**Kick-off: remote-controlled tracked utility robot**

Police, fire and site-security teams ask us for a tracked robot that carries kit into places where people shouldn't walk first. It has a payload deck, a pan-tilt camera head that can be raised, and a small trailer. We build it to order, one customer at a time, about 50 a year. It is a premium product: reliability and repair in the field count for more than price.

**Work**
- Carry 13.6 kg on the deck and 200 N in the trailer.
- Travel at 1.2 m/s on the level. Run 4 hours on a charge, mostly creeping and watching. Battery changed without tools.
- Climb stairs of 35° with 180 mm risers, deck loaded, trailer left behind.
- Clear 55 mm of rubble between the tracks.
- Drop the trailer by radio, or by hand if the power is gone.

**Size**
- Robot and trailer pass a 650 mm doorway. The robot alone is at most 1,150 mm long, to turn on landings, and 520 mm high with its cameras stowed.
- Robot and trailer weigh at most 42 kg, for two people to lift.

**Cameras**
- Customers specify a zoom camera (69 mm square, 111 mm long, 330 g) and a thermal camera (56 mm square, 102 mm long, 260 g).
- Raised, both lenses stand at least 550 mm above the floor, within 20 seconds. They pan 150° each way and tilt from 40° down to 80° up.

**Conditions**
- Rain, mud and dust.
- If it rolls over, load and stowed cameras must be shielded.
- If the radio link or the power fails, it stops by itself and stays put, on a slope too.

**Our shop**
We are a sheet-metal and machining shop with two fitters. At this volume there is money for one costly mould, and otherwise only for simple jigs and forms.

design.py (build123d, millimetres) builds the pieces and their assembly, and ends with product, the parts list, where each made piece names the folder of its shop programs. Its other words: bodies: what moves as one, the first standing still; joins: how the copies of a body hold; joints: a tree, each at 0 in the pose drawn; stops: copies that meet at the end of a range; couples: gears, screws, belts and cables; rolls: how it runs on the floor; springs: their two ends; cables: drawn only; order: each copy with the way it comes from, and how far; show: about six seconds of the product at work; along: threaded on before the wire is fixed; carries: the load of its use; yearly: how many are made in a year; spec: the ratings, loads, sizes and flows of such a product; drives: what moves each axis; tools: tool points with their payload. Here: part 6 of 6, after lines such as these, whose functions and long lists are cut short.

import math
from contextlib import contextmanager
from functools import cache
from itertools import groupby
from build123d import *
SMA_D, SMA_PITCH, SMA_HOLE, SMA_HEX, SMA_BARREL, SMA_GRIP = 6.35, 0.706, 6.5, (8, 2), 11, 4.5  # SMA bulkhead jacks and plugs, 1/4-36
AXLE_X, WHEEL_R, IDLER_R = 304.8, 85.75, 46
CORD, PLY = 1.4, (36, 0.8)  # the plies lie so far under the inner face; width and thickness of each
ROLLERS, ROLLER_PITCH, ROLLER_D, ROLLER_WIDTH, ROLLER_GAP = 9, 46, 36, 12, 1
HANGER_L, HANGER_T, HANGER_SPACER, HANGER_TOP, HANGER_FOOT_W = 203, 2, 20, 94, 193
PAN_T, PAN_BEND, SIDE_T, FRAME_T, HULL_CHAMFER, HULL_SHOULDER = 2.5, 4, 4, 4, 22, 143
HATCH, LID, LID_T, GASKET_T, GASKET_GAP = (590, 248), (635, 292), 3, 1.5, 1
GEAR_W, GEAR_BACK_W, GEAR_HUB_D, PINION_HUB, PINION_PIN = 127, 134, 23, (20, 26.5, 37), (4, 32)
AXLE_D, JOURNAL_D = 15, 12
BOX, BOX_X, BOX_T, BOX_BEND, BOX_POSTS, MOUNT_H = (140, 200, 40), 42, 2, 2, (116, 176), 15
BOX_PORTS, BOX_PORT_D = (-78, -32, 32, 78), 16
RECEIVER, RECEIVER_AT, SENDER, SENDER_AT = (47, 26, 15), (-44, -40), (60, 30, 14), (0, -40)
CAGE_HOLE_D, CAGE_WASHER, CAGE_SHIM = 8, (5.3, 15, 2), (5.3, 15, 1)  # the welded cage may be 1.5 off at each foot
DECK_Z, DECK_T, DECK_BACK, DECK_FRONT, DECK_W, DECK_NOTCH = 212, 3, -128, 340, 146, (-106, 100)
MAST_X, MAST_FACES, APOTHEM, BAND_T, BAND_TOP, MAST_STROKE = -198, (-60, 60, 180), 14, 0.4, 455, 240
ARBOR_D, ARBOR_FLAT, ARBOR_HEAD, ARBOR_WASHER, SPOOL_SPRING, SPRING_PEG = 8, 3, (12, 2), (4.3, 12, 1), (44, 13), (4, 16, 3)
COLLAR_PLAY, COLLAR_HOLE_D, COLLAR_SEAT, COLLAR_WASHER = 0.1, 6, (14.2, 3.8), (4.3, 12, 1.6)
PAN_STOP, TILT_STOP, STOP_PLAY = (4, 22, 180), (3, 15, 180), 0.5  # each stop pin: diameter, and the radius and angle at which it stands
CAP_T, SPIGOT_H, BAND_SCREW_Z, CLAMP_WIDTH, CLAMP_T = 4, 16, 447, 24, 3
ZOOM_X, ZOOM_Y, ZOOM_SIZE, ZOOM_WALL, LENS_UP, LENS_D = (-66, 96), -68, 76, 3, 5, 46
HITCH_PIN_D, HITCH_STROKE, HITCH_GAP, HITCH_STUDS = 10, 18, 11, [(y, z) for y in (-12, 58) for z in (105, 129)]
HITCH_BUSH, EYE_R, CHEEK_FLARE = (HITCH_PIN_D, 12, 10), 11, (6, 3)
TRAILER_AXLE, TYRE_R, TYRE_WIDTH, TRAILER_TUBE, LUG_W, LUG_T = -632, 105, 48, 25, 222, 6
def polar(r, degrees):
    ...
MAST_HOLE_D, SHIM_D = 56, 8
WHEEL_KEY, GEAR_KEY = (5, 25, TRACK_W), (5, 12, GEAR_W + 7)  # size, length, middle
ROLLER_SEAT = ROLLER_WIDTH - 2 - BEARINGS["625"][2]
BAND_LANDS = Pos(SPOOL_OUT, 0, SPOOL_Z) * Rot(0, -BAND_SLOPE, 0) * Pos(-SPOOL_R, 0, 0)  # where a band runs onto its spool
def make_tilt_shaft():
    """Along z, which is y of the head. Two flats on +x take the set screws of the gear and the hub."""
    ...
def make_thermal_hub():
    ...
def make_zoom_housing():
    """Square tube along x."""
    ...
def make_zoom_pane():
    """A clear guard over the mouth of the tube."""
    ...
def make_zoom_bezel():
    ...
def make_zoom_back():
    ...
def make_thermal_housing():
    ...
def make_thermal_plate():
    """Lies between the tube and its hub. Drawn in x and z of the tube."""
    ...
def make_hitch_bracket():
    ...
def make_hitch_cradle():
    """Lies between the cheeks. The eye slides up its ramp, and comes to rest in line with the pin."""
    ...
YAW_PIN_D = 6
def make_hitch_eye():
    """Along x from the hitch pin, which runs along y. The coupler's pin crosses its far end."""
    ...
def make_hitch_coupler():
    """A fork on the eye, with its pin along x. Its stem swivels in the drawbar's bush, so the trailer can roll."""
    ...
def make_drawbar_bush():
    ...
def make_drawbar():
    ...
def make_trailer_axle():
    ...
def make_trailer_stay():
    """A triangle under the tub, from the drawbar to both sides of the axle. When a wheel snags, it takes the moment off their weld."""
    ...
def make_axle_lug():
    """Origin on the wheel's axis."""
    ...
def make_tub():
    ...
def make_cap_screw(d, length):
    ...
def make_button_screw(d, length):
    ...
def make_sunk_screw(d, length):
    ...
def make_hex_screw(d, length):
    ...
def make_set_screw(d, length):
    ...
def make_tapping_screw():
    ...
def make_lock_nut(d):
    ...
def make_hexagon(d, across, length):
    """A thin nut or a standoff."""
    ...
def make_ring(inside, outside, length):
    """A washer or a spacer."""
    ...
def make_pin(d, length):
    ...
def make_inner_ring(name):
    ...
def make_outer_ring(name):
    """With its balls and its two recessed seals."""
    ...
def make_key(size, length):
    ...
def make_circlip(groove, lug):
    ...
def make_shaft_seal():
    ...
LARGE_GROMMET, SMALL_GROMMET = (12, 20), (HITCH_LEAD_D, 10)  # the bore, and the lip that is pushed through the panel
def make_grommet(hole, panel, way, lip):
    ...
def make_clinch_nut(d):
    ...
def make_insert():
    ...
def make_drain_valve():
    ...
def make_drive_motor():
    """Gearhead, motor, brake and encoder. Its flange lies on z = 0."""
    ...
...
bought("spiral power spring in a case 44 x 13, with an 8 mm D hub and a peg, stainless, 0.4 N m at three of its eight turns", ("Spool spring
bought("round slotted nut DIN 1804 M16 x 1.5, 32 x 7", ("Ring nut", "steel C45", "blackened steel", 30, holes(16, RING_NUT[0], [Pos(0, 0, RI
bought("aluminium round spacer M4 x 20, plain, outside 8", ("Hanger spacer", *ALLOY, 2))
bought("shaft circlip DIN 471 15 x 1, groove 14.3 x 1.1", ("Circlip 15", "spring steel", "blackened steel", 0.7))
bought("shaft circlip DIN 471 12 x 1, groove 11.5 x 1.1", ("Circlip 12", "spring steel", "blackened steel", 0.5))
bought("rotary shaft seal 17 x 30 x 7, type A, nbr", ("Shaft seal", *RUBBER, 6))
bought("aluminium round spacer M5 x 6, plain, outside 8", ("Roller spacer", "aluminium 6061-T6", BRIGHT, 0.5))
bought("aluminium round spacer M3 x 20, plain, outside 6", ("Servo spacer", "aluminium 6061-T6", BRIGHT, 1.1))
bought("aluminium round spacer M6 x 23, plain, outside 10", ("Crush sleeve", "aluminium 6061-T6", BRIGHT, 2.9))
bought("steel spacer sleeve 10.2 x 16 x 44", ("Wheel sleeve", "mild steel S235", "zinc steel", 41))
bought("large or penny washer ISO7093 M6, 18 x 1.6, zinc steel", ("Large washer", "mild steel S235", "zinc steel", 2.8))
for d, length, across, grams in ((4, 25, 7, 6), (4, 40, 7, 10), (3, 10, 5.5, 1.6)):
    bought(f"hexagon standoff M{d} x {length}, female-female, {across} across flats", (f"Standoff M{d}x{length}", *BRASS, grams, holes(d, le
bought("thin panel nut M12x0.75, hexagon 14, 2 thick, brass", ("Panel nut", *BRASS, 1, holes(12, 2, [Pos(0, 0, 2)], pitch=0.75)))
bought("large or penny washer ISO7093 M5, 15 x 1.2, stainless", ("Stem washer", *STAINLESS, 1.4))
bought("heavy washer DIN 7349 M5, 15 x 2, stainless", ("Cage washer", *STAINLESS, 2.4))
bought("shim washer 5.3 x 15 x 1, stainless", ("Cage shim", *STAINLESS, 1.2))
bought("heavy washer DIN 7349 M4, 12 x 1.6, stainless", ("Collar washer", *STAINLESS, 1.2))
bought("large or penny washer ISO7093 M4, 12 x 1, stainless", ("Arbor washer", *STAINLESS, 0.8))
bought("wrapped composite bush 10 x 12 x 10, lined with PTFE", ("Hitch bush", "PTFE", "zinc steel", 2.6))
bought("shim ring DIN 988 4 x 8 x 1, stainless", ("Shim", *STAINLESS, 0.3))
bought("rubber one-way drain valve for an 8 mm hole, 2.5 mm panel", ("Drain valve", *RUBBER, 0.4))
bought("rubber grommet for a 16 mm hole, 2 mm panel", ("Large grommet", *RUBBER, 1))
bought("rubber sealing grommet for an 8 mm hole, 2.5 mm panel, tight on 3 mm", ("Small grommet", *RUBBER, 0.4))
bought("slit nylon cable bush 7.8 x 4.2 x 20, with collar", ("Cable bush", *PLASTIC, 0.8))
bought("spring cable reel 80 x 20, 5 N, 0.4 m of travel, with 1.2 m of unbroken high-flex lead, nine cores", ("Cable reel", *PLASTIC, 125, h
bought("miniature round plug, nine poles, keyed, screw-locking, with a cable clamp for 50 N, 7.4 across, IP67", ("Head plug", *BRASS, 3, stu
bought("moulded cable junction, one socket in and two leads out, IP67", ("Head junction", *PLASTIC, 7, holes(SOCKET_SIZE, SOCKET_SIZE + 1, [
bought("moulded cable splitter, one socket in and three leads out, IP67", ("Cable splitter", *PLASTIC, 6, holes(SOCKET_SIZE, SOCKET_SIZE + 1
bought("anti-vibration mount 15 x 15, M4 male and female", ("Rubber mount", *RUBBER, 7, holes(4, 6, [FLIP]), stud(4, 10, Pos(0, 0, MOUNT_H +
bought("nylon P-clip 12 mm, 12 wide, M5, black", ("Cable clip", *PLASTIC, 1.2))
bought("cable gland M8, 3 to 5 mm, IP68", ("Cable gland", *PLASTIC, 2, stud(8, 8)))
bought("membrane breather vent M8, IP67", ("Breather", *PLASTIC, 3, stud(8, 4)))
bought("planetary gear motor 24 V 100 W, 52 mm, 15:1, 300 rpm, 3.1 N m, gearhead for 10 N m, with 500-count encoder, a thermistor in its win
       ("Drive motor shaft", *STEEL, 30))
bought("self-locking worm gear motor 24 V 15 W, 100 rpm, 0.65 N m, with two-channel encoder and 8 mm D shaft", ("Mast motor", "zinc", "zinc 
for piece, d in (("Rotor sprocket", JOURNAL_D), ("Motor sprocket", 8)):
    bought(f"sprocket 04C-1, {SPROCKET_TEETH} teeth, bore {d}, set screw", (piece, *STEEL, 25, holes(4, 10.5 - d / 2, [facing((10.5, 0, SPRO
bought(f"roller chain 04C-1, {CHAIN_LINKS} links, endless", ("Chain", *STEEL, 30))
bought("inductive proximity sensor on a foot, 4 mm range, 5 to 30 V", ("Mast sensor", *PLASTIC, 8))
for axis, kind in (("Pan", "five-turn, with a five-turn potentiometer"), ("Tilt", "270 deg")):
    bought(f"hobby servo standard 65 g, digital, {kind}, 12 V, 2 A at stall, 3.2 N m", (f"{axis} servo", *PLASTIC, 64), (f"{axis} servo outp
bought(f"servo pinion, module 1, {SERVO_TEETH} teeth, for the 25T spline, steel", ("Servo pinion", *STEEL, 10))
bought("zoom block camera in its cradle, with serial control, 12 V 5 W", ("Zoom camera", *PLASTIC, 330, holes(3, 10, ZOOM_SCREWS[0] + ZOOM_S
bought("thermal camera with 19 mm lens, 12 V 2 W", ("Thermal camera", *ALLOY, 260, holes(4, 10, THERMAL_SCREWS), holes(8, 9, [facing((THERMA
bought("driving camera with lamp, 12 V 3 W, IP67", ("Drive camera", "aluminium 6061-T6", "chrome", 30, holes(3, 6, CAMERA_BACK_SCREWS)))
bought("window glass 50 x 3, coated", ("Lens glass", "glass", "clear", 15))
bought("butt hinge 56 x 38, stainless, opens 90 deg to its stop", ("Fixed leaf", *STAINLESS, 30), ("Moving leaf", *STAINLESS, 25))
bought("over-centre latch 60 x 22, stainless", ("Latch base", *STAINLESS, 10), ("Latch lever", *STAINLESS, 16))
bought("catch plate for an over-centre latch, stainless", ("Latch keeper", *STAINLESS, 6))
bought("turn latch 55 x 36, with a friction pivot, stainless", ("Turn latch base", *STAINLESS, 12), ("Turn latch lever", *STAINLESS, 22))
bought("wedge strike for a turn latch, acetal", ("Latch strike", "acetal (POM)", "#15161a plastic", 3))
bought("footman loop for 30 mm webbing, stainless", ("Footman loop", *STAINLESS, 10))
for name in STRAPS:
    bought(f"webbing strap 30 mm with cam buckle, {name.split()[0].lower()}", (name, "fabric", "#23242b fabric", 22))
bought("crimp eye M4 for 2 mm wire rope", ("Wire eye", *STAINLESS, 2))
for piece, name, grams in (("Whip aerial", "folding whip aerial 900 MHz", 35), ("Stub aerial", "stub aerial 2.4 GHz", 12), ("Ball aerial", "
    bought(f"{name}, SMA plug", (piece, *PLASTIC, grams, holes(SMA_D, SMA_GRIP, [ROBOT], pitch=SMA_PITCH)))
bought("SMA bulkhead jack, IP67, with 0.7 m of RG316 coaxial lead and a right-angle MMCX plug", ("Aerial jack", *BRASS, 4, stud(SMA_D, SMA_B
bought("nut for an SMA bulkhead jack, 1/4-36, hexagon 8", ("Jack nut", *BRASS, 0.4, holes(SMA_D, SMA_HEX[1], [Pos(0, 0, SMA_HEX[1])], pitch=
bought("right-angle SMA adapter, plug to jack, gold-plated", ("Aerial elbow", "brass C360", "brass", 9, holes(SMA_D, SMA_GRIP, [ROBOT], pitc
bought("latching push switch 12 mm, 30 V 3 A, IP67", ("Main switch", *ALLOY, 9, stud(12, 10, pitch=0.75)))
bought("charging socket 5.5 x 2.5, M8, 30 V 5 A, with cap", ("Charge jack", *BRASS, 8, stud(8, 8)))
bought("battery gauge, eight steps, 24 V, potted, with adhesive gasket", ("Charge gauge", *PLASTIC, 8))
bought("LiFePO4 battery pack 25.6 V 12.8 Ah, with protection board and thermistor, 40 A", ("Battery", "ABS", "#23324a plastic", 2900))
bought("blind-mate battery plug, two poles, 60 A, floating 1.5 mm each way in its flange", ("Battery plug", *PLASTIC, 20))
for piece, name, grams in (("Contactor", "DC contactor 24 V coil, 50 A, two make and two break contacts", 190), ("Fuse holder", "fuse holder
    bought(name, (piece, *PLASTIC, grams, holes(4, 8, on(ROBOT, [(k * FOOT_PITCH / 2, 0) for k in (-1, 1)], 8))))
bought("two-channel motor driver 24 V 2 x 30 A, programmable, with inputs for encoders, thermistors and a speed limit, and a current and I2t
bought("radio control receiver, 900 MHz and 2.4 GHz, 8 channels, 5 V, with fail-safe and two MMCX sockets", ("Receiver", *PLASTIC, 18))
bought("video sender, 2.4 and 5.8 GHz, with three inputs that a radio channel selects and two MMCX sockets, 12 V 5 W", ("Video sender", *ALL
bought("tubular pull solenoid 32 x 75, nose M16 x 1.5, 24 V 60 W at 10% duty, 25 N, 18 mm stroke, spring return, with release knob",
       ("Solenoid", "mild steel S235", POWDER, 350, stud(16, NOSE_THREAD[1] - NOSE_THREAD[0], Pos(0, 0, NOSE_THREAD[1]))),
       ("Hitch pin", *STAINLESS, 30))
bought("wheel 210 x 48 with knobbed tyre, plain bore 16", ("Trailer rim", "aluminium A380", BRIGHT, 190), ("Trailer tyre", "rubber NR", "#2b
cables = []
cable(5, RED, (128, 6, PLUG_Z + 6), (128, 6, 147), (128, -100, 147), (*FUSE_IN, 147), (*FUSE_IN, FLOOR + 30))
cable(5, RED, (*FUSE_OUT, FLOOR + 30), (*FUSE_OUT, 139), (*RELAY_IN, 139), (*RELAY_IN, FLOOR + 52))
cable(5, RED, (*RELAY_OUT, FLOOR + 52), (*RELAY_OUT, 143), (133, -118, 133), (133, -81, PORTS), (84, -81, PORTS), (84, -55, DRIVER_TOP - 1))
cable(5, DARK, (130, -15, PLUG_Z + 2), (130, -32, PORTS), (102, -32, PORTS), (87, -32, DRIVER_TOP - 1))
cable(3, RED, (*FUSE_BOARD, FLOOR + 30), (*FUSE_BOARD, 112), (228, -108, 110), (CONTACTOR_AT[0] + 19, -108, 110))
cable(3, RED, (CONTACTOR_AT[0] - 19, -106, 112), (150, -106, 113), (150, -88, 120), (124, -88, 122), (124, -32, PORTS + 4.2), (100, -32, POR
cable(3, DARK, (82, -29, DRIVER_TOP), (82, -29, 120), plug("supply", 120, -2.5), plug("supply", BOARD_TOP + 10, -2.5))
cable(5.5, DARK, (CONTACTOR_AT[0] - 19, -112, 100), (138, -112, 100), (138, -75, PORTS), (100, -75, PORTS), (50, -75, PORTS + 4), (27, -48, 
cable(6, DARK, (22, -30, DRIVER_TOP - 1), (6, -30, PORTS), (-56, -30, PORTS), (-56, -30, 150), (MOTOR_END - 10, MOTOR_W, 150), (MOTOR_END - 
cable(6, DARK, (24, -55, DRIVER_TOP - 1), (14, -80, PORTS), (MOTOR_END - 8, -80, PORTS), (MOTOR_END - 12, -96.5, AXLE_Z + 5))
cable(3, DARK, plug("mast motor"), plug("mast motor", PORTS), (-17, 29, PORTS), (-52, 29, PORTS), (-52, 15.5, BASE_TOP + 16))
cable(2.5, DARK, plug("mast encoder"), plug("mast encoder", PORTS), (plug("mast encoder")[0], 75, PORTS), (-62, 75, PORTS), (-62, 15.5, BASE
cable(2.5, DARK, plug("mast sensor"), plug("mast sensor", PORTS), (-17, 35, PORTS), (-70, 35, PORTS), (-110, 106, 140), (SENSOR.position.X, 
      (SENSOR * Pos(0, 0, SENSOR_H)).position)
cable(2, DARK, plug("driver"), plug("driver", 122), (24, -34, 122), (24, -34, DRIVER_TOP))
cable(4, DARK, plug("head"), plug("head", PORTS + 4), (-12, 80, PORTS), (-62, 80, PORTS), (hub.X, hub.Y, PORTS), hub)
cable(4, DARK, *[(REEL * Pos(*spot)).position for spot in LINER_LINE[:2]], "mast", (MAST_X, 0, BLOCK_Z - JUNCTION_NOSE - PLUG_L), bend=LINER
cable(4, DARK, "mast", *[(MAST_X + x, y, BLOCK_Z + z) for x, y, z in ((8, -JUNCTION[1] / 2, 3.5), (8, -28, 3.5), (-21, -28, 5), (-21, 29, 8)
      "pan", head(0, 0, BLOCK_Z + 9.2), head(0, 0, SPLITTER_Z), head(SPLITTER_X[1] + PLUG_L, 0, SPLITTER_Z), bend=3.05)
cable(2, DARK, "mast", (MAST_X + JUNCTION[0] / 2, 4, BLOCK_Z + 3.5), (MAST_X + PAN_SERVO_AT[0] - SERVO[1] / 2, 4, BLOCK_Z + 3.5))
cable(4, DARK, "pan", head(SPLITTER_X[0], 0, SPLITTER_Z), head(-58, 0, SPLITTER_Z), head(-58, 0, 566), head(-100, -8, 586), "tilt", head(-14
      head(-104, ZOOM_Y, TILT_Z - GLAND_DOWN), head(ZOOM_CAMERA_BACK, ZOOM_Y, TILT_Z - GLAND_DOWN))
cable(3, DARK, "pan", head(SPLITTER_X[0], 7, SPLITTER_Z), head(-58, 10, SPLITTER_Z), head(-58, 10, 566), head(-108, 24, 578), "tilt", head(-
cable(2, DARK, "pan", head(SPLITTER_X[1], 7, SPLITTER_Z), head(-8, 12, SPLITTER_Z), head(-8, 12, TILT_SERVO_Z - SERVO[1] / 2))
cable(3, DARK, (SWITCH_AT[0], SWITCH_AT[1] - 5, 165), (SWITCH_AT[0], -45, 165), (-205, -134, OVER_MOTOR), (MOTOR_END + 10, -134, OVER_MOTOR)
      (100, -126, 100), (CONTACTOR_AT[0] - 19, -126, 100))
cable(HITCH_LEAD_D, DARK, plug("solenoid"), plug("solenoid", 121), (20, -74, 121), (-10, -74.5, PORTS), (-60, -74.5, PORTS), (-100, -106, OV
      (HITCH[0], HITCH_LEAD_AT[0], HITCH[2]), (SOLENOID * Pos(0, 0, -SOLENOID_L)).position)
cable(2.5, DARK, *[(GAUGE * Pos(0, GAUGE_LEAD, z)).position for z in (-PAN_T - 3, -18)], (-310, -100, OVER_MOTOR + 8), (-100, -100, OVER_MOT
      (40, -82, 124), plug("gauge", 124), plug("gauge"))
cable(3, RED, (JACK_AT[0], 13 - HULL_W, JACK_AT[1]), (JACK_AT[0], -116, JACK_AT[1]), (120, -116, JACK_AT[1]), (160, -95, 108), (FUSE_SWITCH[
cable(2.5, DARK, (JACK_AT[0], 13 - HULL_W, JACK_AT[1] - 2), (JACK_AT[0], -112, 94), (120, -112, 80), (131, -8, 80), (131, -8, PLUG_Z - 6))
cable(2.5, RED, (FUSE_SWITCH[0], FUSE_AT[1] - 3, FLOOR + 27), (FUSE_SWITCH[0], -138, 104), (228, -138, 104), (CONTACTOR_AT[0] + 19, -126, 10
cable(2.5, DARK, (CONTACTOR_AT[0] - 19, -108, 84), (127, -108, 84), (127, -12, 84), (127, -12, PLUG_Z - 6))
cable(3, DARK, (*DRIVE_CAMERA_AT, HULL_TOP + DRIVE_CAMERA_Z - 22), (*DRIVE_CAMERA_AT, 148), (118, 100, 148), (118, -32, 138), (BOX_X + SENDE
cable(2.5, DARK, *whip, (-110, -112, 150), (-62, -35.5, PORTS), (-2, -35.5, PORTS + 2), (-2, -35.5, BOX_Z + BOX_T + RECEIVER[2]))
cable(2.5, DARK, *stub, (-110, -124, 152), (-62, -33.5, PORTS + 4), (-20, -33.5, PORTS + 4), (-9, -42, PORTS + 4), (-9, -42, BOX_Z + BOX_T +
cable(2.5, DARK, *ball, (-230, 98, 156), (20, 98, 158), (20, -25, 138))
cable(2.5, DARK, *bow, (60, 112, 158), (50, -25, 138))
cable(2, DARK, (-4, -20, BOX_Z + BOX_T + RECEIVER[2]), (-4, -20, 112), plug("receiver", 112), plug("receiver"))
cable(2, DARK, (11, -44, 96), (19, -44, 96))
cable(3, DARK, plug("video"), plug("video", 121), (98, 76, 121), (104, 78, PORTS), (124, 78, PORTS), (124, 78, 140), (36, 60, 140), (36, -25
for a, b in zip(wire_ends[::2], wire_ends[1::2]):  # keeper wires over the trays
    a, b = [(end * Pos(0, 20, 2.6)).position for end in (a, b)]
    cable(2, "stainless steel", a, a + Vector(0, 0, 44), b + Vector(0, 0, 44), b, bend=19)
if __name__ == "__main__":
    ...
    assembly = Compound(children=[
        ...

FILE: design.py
        *[at * make_zoom_housing() for at in places["Zoom housing"]],  # Zoom housing
        *[at * make_zoom_bezel() for at in places["Zoom bezel"]],  # Zoom bezel
        *[at * make_zoom_pane() for at in places["Zoom pane"]],  # Zoom pane
        *[at * make_zoom_back() for at in places["Zoom back"]],  # Zoom back
        *[at * make_tilt_shaft() for at in places["Tilt shaft"]],  # Tilt shaft
        *[at * make_thermal_housing() for at in places["Thermal housing"]],  # Thermal housing
        *[at * make_thermal_plate() for at in places["Thermal plate"]],  # Thermal plate
        *[at * make_thermal_hub() for at in places["Thermal hub"]],  # Thermal hub
        *[at * make_hitch_bracket() for at in places["Hitch bracket"]],  # Hitch bracket
        *[at * make_hitch_cradle() for at in places["Hitch cradle"]],  # Hitch cradle
        *[at * make_drawbar() for at in places["Drawbar"]],  # Drawbar
        *[at * make_trailer_axle() for at in places["Trailer axle"]],  # Trailer axle
        *[at * make_trailer_stay() for at in places["Trailer stay"]],  # Trailer stay
        *[at * make_axle_lug() for at in places["Axle lug"]],  # Axle lug
        *[at * make_tub() for at in places["Tub"]],  # Tub
        *[at * make_hitch_coupler() for at in places["Hitch coupler"]],  # Hitch coupler
        *[at * make_drawbar_bush() for at in places["Drawbar bush"]],  # Drawbar bush
        *[at * make_hitch_eye() for at in places["Hitch eye"]],  # Hitch eye
        *[at * make_aerial_elbow() for at in places["Aerial elbow"]],  # Aerial elbow
        *[at * make_aerial_jack() for at in places["Aerial jack"]],  # Aerial jack
        *[at * make_ring(*ARBOR_WASHER) for at in places["Arbor washer"]],  # Arbor washer
        *[at * make_ball_aerial() for at in places["Ball aerial"]],  # Ball aerial
        *[at * make_battery() for at in places["Battery"]],  # Battery
        *[at * make_battery_plug() for at in places["Battery plug"]],  # Battery plug
        *[at * make_breather() for at in places["Breather"]],  # Breather
        *[at * make_cable_bush() for at in places["Cable bush"]],  # Cable bush
        *[at * make_cable_reel() for at in places["Cable reel"]],  # Cable reel
        *[at * make_head_junction() for at in places["Head junction"]],  # Head junction
        *[at * make_head_plug() for at in places["Head plug"]],  # Head plug
        *[at * make_cable_clip() for at in places["Cable clip"]],  # Cable clip
        *[at * make_gland() for at in places["Cable gland"]],  # Cable gland
        *[at * make_cable_splitter() for at in places["Cable splitter"]],  # Cable splitter
        *[at * make_chain() for at in places["Chain"]],  # Chain
        *[at * make_gauge() for at in places["Charge gauge"]],  # Charge gauge
        *[at * make_charge_jack() for at in places["Charge jack"]],  # Charge jack
        *[at * make_circlip(11.5, 3.3) for at in places["Circlip 12"]],  # Circlip 12
        *[at * make_circlip(14.3, 3.6) for at in places["Circlip 15"]],  # Circlip 15
        *[at * make_pin(5, 15) for at in places["Clinch stud"]],  # Clinch stud
        *[at * make_contactor() for at in places["Contactor"]],  # Contactor
        *[at * make_ring(6.4, 10, TRAILER_TUBE - 2) for at in places["Crush sleeve"]],  # Crush sleeve
        *[at * make_pin(4, 50) for at in places["Dowel pin"]],  # Dowel pin
        *[at * make_drain_valve() for at in places["Drain valve"]],  # Drain valve
        *[at * make_drive_camera() for at in places["Drive camera"]],  # Drive camera
        *[at * make_drive_motor() for at in places["Drive motor"]],  # Drive motor
        *[at * make_drive_motor_shaft() for at in places["Drive motor shaft"]],  # Drive motor shaft
        *[at * make_fixed_leaf() for at in places["Fixed leaf"]],  # Fixed leaf
        *[at * make_footman_loop() for at in places["Footman loop"]],  # Footman loop
        *[at * make_pin(YAW_PIN_D, 24) for at in places["Fork pin"]],  # Fork pin
        *[at * make_pin(TILT_STOP[0], 8) for at in places["Tilt stop pin"]],  # Tilt stop pin
        *[at * make_front_aerial() for at in places["Front aerial"]],  # Front aerial
        *[at * make_front_strap() for at in places["Front strap"]],  # Front strap
        *[at * make_fuse_holder() for at in places["Fuse holder"]],  # Fuse holder
        *[at * make_key(*GEAR_KEY[:2]) for at in places["Gear key"]],  # Gear key
        *[at * make_ring(4.3, 8, HANGER_SPACER) for at in places["Hanger spacer"]],  # Hanger spacer
        *[at * make_hitch_pin() for at in places["Hitch pin"]],  # Hitch pin
        *[at * make_ring(*HITCH_BUSH) for at in places["Hitch bush"]],  # Hitch bush
        *[at * make_insert() for at in places["Insert"]],  # Insert
        *[at * make_hexagon(SMA_D, *SMA_HEX) for at in places["Jack nut"]],  # Jack nut
        *[at * make_grommet(BOX_PORT_D, BOX_T, *LARGE_GROMMET) for at in places["Large grommet"]],  # Large grommet
        *[at * make_ring(6.4, 18, 1.6) for at in places["Large washer"]],  # Large washer
        *[at * make_latch_base() for at in places["Latch base"]],  # Latch base
        *[at * make_latch_keeper() for at in places["Latch keeper"]],  # Latch keeper
        *[at * make_latch_strike() for at in places["Latch strike"]],  # Latch strike
        *[at * make_turn_latch_base() for at in places["Turn latch base"]],  # Turn latch base
        *[at * make_turn_latch_lever() for at in places["Turn latch lever"]],  # Turn latch lever
        *[at * make_latch_lever() for at in places["Latch lever"]],  # Latch lever
        *[at * make_pin(LENS_D + 4, 3) for at in places["Lens glass"]],  # Lens glass
        *[at * make_main_switch() for at in places["Main switch"]],  # Main switch
        *[at * make_mast_motor() for at in places["Mast motor"]],  # Mast motor
        *[at * make_mast_motor_shaft() for at in places["Mast motor shaft"]],  # Mast motor shaft
        *[at * make_mast_sensor() for at in places["Mast sensor"]],  # Mast sensor
        *[at * make_middle_strap() for at in places["Middle strap"]],  # Middle strap
        *[at * make_motor_driver() for at in places["Motor driver"]],  # Motor driver
        *[at * make_sprocket(8) for at in places["Motor sprocket"]],  # Motor sprocket
        *[at * make_moving_leaf() for at in places["Moving leaf"]],  # Moving leaf
        *[at * make_servo() for at in places["Pan servo"]],  # Pan servo
        *[at * make_servo_output() for at in places["Pan servo output"]],  # Pan servo output
        *[at * make_ring(2.4, PINION_PIN[0], PINION_HUB[0]) for at in places["Pinion pin"]],  # Pinion pin
        *[at * make_rear_strap() for at in places["Rear strap"]],  # Rear strap
        *[at * make_radio(*RECEIVER) for at in places["Receiver"]],  # Receiver
        *[at * make_ring_nut() for at in places["Ring nut"]],  # Ring nut
        *[at * make_ring(5.2, 8, ROLLER_GAP + ROLLER_SEAT) for at in places["Roller spacer"]],  # Roller spacer
        *[at * make_sprocket(JOURNAL_D) for at in places["Rotor sprocket"]],  # Rotor sprocket
        *[at * make_rubber_mount() for at in places["Rubber mount"]],  # Rubber mount
        *[at * make_servo_pinion() for at in places["Servo pinion"]],  # Servo pinion
        *[at * make_ring(3.2, 6, 20) for at in places["Servo spacer"]],  # Servo spacer
        *[at * make_shaft_seal() for at in places["Shaft seal"]],  # Shaft seal
        *[at * make_ring(4.05, SHIM_D, GASKET_GAP) for at in places["Shim"]],  # Shim
        *[at * make_grommet(8, PAN_T, *SMALL_GROMMET) for at in places["Small grommet"]],  # Small grommet
        *[at * make_solenoid() for at in places["Solenoid"]],  # Solenoid
        *[at * make_spool_spring() for at in places["Spool spring"]],  # Spool spring
        *[at * make_hexagon(3, 5.5, 10) for at in places["Standoff M3x10"]],  # Standoff M3x10
        *[at * make_hexagon(4, 7, 25) for at in places["Standoff M4x25"]],  # Standoff M4x25
        *[at * make_hexagon(4, 7, 40) for at in places["Standoff M4x40"]],  # Standoff M4x40
        *[at * make_ring(5.3, 15, 1.2) for at in places["Stem washer"]],  # Stem washer
        *[at * make_ring(*CAGE_WASHER) for at in places["Cage washer"]],  # Cage washer
        *[at * make_ring(*CAGE_SHIM) for at in places["Cage shim"]],  # Cage shim
        *[at * make_ring(*COLLAR_WASHER) for at in places["Collar washer"]],  # Collar washer
        *[at * make_stub_aerial() for at in places["Stub aerial"]],  # Stub aerial
        *[at * make_thermal_camera() for at in places["Thermal camera"]],  # Thermal camera
        *[at * make_servo() for at in places["Tilt servo"]],  # Tilt servo
        *[at * make_servo_output() for at in places["Tilt servo output"]],  # Tilt servo output
        *[at * make_trailer_rim() for at in places["Trailer rim"]],  # Trailer rim
        *[at * make_trailer_tyre() for at in places["Trailer tyre"]],  # Trailer tyre
        *[at * make_radio(*SENDER) for at in places["Video sender"]],  # Video sender
        *[at * make_ring(10.5, 20, 2) for at in places["Washer M10"]],  # Washer M10
        *[at * make_key(*WHEEL_KEY[:2]) for at in places["Wheel key"]],  # Wheel key
        *[at * make_ring(10.2, 16, HUB_L) for at in places["Wheel sleeve"]],  # Wheel sleeve
        *[at * make_whip_aerial() for at in places["Whip aerial"]],  # Whip aerial
        *[at * make_wire_eye() for at in places["Wire eye"]],  # Wire eye
        *[at * make_zoom_camera() for at in places["Zoom camera"]],  # Zoom camera
        *[at * make_button_screw(3, 5) for at in places["Button screw M3x5"]],  # Button screw M3x5
        *[at * make_button_screw(3, 6) for at in places["Button screw M3x6"]],  # Button screw M3x6
        *[at * make_button_screw(3, 8) for at in places["Button screw M3x8"]],  # Button screw M3x8
        *[at * make_button_screw(3, 10) for at in places["Button screw M3x10"]],  # Button screw M3x10
        *[at * make_button_screw(3, 12) for at in places["Button screw M3x12"]],  # Button screw M3x12
        *[at * make_button_screw(3, 20) for at in places["Button screw M3x20"]],  # Button screw M3x20
        *[at * make_button_screw(4, 6) for at in places["Button screw M4x6"]],  # Button screw M4x6
        *[at * make_button_screw(4, 8) for at in places["Button screw M4x8"]],  # Button screw M4x8
        *[at * make_button_screw(4, 10) for at in places["Button screw M4x10"]],  # Button screw M4x10
        *[at * make_button_screw(4, 12) for at in places["Button screw M4x12"]],  # Button screw M4x12
        *[at * make_button_screw(4, 16) for at in places["Button screw M4x16"]],  # Button screw M4x16
        *[at * make_button_screw(4, 20) for at in places["Button screw M4x20"]],  # Button screw M4x20
        *[at * make_button_screw(4, 30) for at in places["Button screw M4x30"]],  # Button screw M4x30
        *[at * make_button_screw(5, 10) for at in places["Button screw M5x10"]],  # Button screw M5x10
        *[at * make_button_screw(5, 12) for at in places["Button screw M5x12"]],  # Button screw M5x12
        *[at * make_button_screw(5, 16) for at in places["Button screw M5x16"]],  # Button screw M5x16
        *[at * make_button_screw(5, 20) for at in places["Button screw M5x20"]],  # Button screw M5x20
        *[at * make_button_screw(6, 45) for at in places["Button screw M6x45"]],  # Button screw M6x45
        *[at * make_cap_screw(1.6, 6) for at in places["Cap screw M1.6x6"]],  # Cap screw M1.6x6
        *[at * make_cap_screw(3, 8) for at in places["Cap screw M3x8"]],  # Cap screw M3x8
        *[at * make_cap_screw(3, 10) for at in places["Cap screw M3x10"]],  # Cap screw M3x10
        *[at * make_cap_screw(3, 12) for at in places["Cap screw M3x12"]],  # Cap screw M3x12
        *[at * make_cap_screw(3, 20) for at in places["Cap screw M3x20"]],  # Cap screw M3x20
        *[at * make_cap_screw(3, 30) for at in places["Cap screw M3x30"]],  # Cap screw M3x30
        *[at * make_cap_screw(4, 10) for at in places["Cap screw M4x10"]],  # Cap screw M4x10
        *[at * make_cap_screw(4, 12) for at in places["Cap screw M4x12"]],  # Cap screw M4x12
        *[at * make_cap_screw(4, 16) for at in places["Cap screw M4x16"]],  # Cap screw M4x16
        *[at * make_cap_screw(5, 16) for at in places["Cap screw M5x16"]],  # Cap screw M5x16
        *[at * make_cap_screw(6, 16) for at in places["Cap screw M6x16"]],  # Cap screw M6x16
        *[at * make_cap_screw(6, 20) for at in places["Cap screw M6x20"]],  # Cap screw M6x20
        *[at * make_cap_screw(10, 65) for at in places["Cap screw M10x65"]],  # Cap screw M10x65
        *[at * make_hex_screw(5, 50) for at in places["Hex screw M5x50"]],  # Hex screw M5x50
        *[at * make_clinch_nut(4) for at in places["Clinch nut M4"]],  # Clinch nut M4
        *[at * make_clinch_nut(5) for at in places["Clinch nut M5"]],  # Clinch nut M5
        *[at * make_inner_ring("625") for at in places["Inner ring 625"]],  # Inner ring 625
        *[at * make_inner_ring("6801") for at in places["Inner ring 6801"]],  # Inner ring 6801
        *[at * make_inner_ring("6901") for at in places["Inner ring 6901"]],  # Inner ring 6901
        *[at * make_inner_ring("6902") for at in places["Inner ring 6902"]],  # Inner ring 6902
        *[at * make_lock_nut(3) for at in places["Lock nut M3"]],  # Lock nut M3
        *[at * make_lock_nut(4) for at in places["Lock nut M4"]],  # Lock nut M4
        *[at * make_lock_nut(5) for at in places["Lock nut M5"]],  # Lock nut M5
        *[at * make_lock_nut(6) for at in places["Lock nut M6"]],  # Lock nut M6
        *[at * make_lock_nut(10) for at in places["Lock nut M10"]],  # Lock nut M10
        *[at * make_outer_ring("625") for at in places["Outer ring 625"]],  # Outer ring 625
        *[at * make_outer_ring("6801") for at in places["Outer ring 6801"]],  # Outer ring 6801
        *[at * make_outer_ring("6901") for at in places["Outer ring 6901"]],  # Outer ring 6901
        *[at * make_outer_ring("6902") for at in places["Outer ring 6902"]],  # Outer ring 6902
        *[at * make_hexagon(12, 14, 2) for at in places["Panel nut"]],  # Panel nut
        *[at * make_set_screw(3, 4) for at in places["Set screw M3x4"]],  # Set screw M3x4
        *[at * make_set_screw(4, 5) for at in places["Set screw M4x5"]],  # Set screw M4x5
        *[at * make_set_screw(4, 8) for at in places["Set screw M4x8"]],  # Set screw M4x8
        *[at * make_set_screw(5, 5) for at in places["Set screw M5x5"]],  # Set screw M5x5
        *[at * make_sunk_screw(3, 8) for at in places["Sunk screw M3x8"]],  # Sunk screw M3x8
        *[at * make_sunk_screw(3, 10) for at in places["Sunk screw M3x10"]],  # Sunk screw M3x10
        *[at * make_sunk_screw(4, 8) for at in places["Sunk screw M4x8"]],  # Sunk screw M4x8
        *[at * make_sunk_screw(4, 10) for at in places["Sunk screw M4x10"]],  # Sunk screw M4x10
        *[at * make_sunk_screw(4, 12) for at in places["Sunk screw M4x12"]],  # Sunk screw M4x12
        *[at * make_sunk_screw(5, 12) for at in places["Sunk screw M5x12"]],  # Sunk screw M5x12
        *[at * make_tapping_screw() for at in places["Tapping screw"]],  # Tapping screw
    ])

product = {
    "name": "Tracked tactical utility robot",
    "yearly": 50,
    "pieces": pieces,
    "bodies": bodies,
    "joins": joins,
    "joints": joints,
    "stops": stops,
    "couples": couples,
    "order": steps[0],
    "cables": cables,
    "drives": [
        *[{"joint": f"{hand} drive", "by": motors[hand], "rated": 6, "peak": 19, "speed": 900, "brake": True} for hand in SIDES],
        {"joint": "mast", "by": worm, "rated": 110, "peak": 180, "speed": 18, "brake": True},
        {"joint": "pan", "by": pan_servo, "rated": 2, "peak": 7, "speed": 120},
        {"joint": "tilt", "by": tilt_servo, "rated": 1.6, "peak": 5.5, "speed": 150},
        {"joint": "hitch pin", "by": solenoid, "rated": 25, "peak": 40, "speed": 100},
    ],
    "rolls": {"along": AHEAD, "wheels": [[f"{hand} trailer wheel", f"Trailer tyre-{k + 1}"] for k, hand in enumerate(SIDES)]},
    "springs": [{"copy": name, "from": ["hull", xyz((MAST * spin(a) * BAND_LANDS).position)], "to": ["mast", xyz((MAST * Pos(*polar(APOTHEM, a), BAND_SCREW_Z)).position)]}
                for name, a in zip(bands, MAST_FACES)],
    "tools": [{"on": "Deck-1", "at": [110, 0, DECK_Z], "payload_kg": 13.6}],
    "carries": [{"on": ["Deck-1"], "newtons": 133}, {"on": ["Tub-1"], "newtons": 200}],
    "show": [
        {"move": {"roll": math.tau * (WHEEL_R + CORD), "right drive": 360, "left drive": 360, "pan": 60}, "seconds": 2},
        {"move": {"pan": -120, "tilt": 40}, "seconds": 1.5},
        {"move": {"pan": 0, "tilt": 0, "mast": -85}, "seconds": 1.5},
        {"move": {"mast": 0, "hitch pin": HITCH_STROKE}, "seconds": 1.5},
    ],
    "spec": {"grams": 33100, "volts": 25.6, "watts": 260, "run_hours": 4},
}
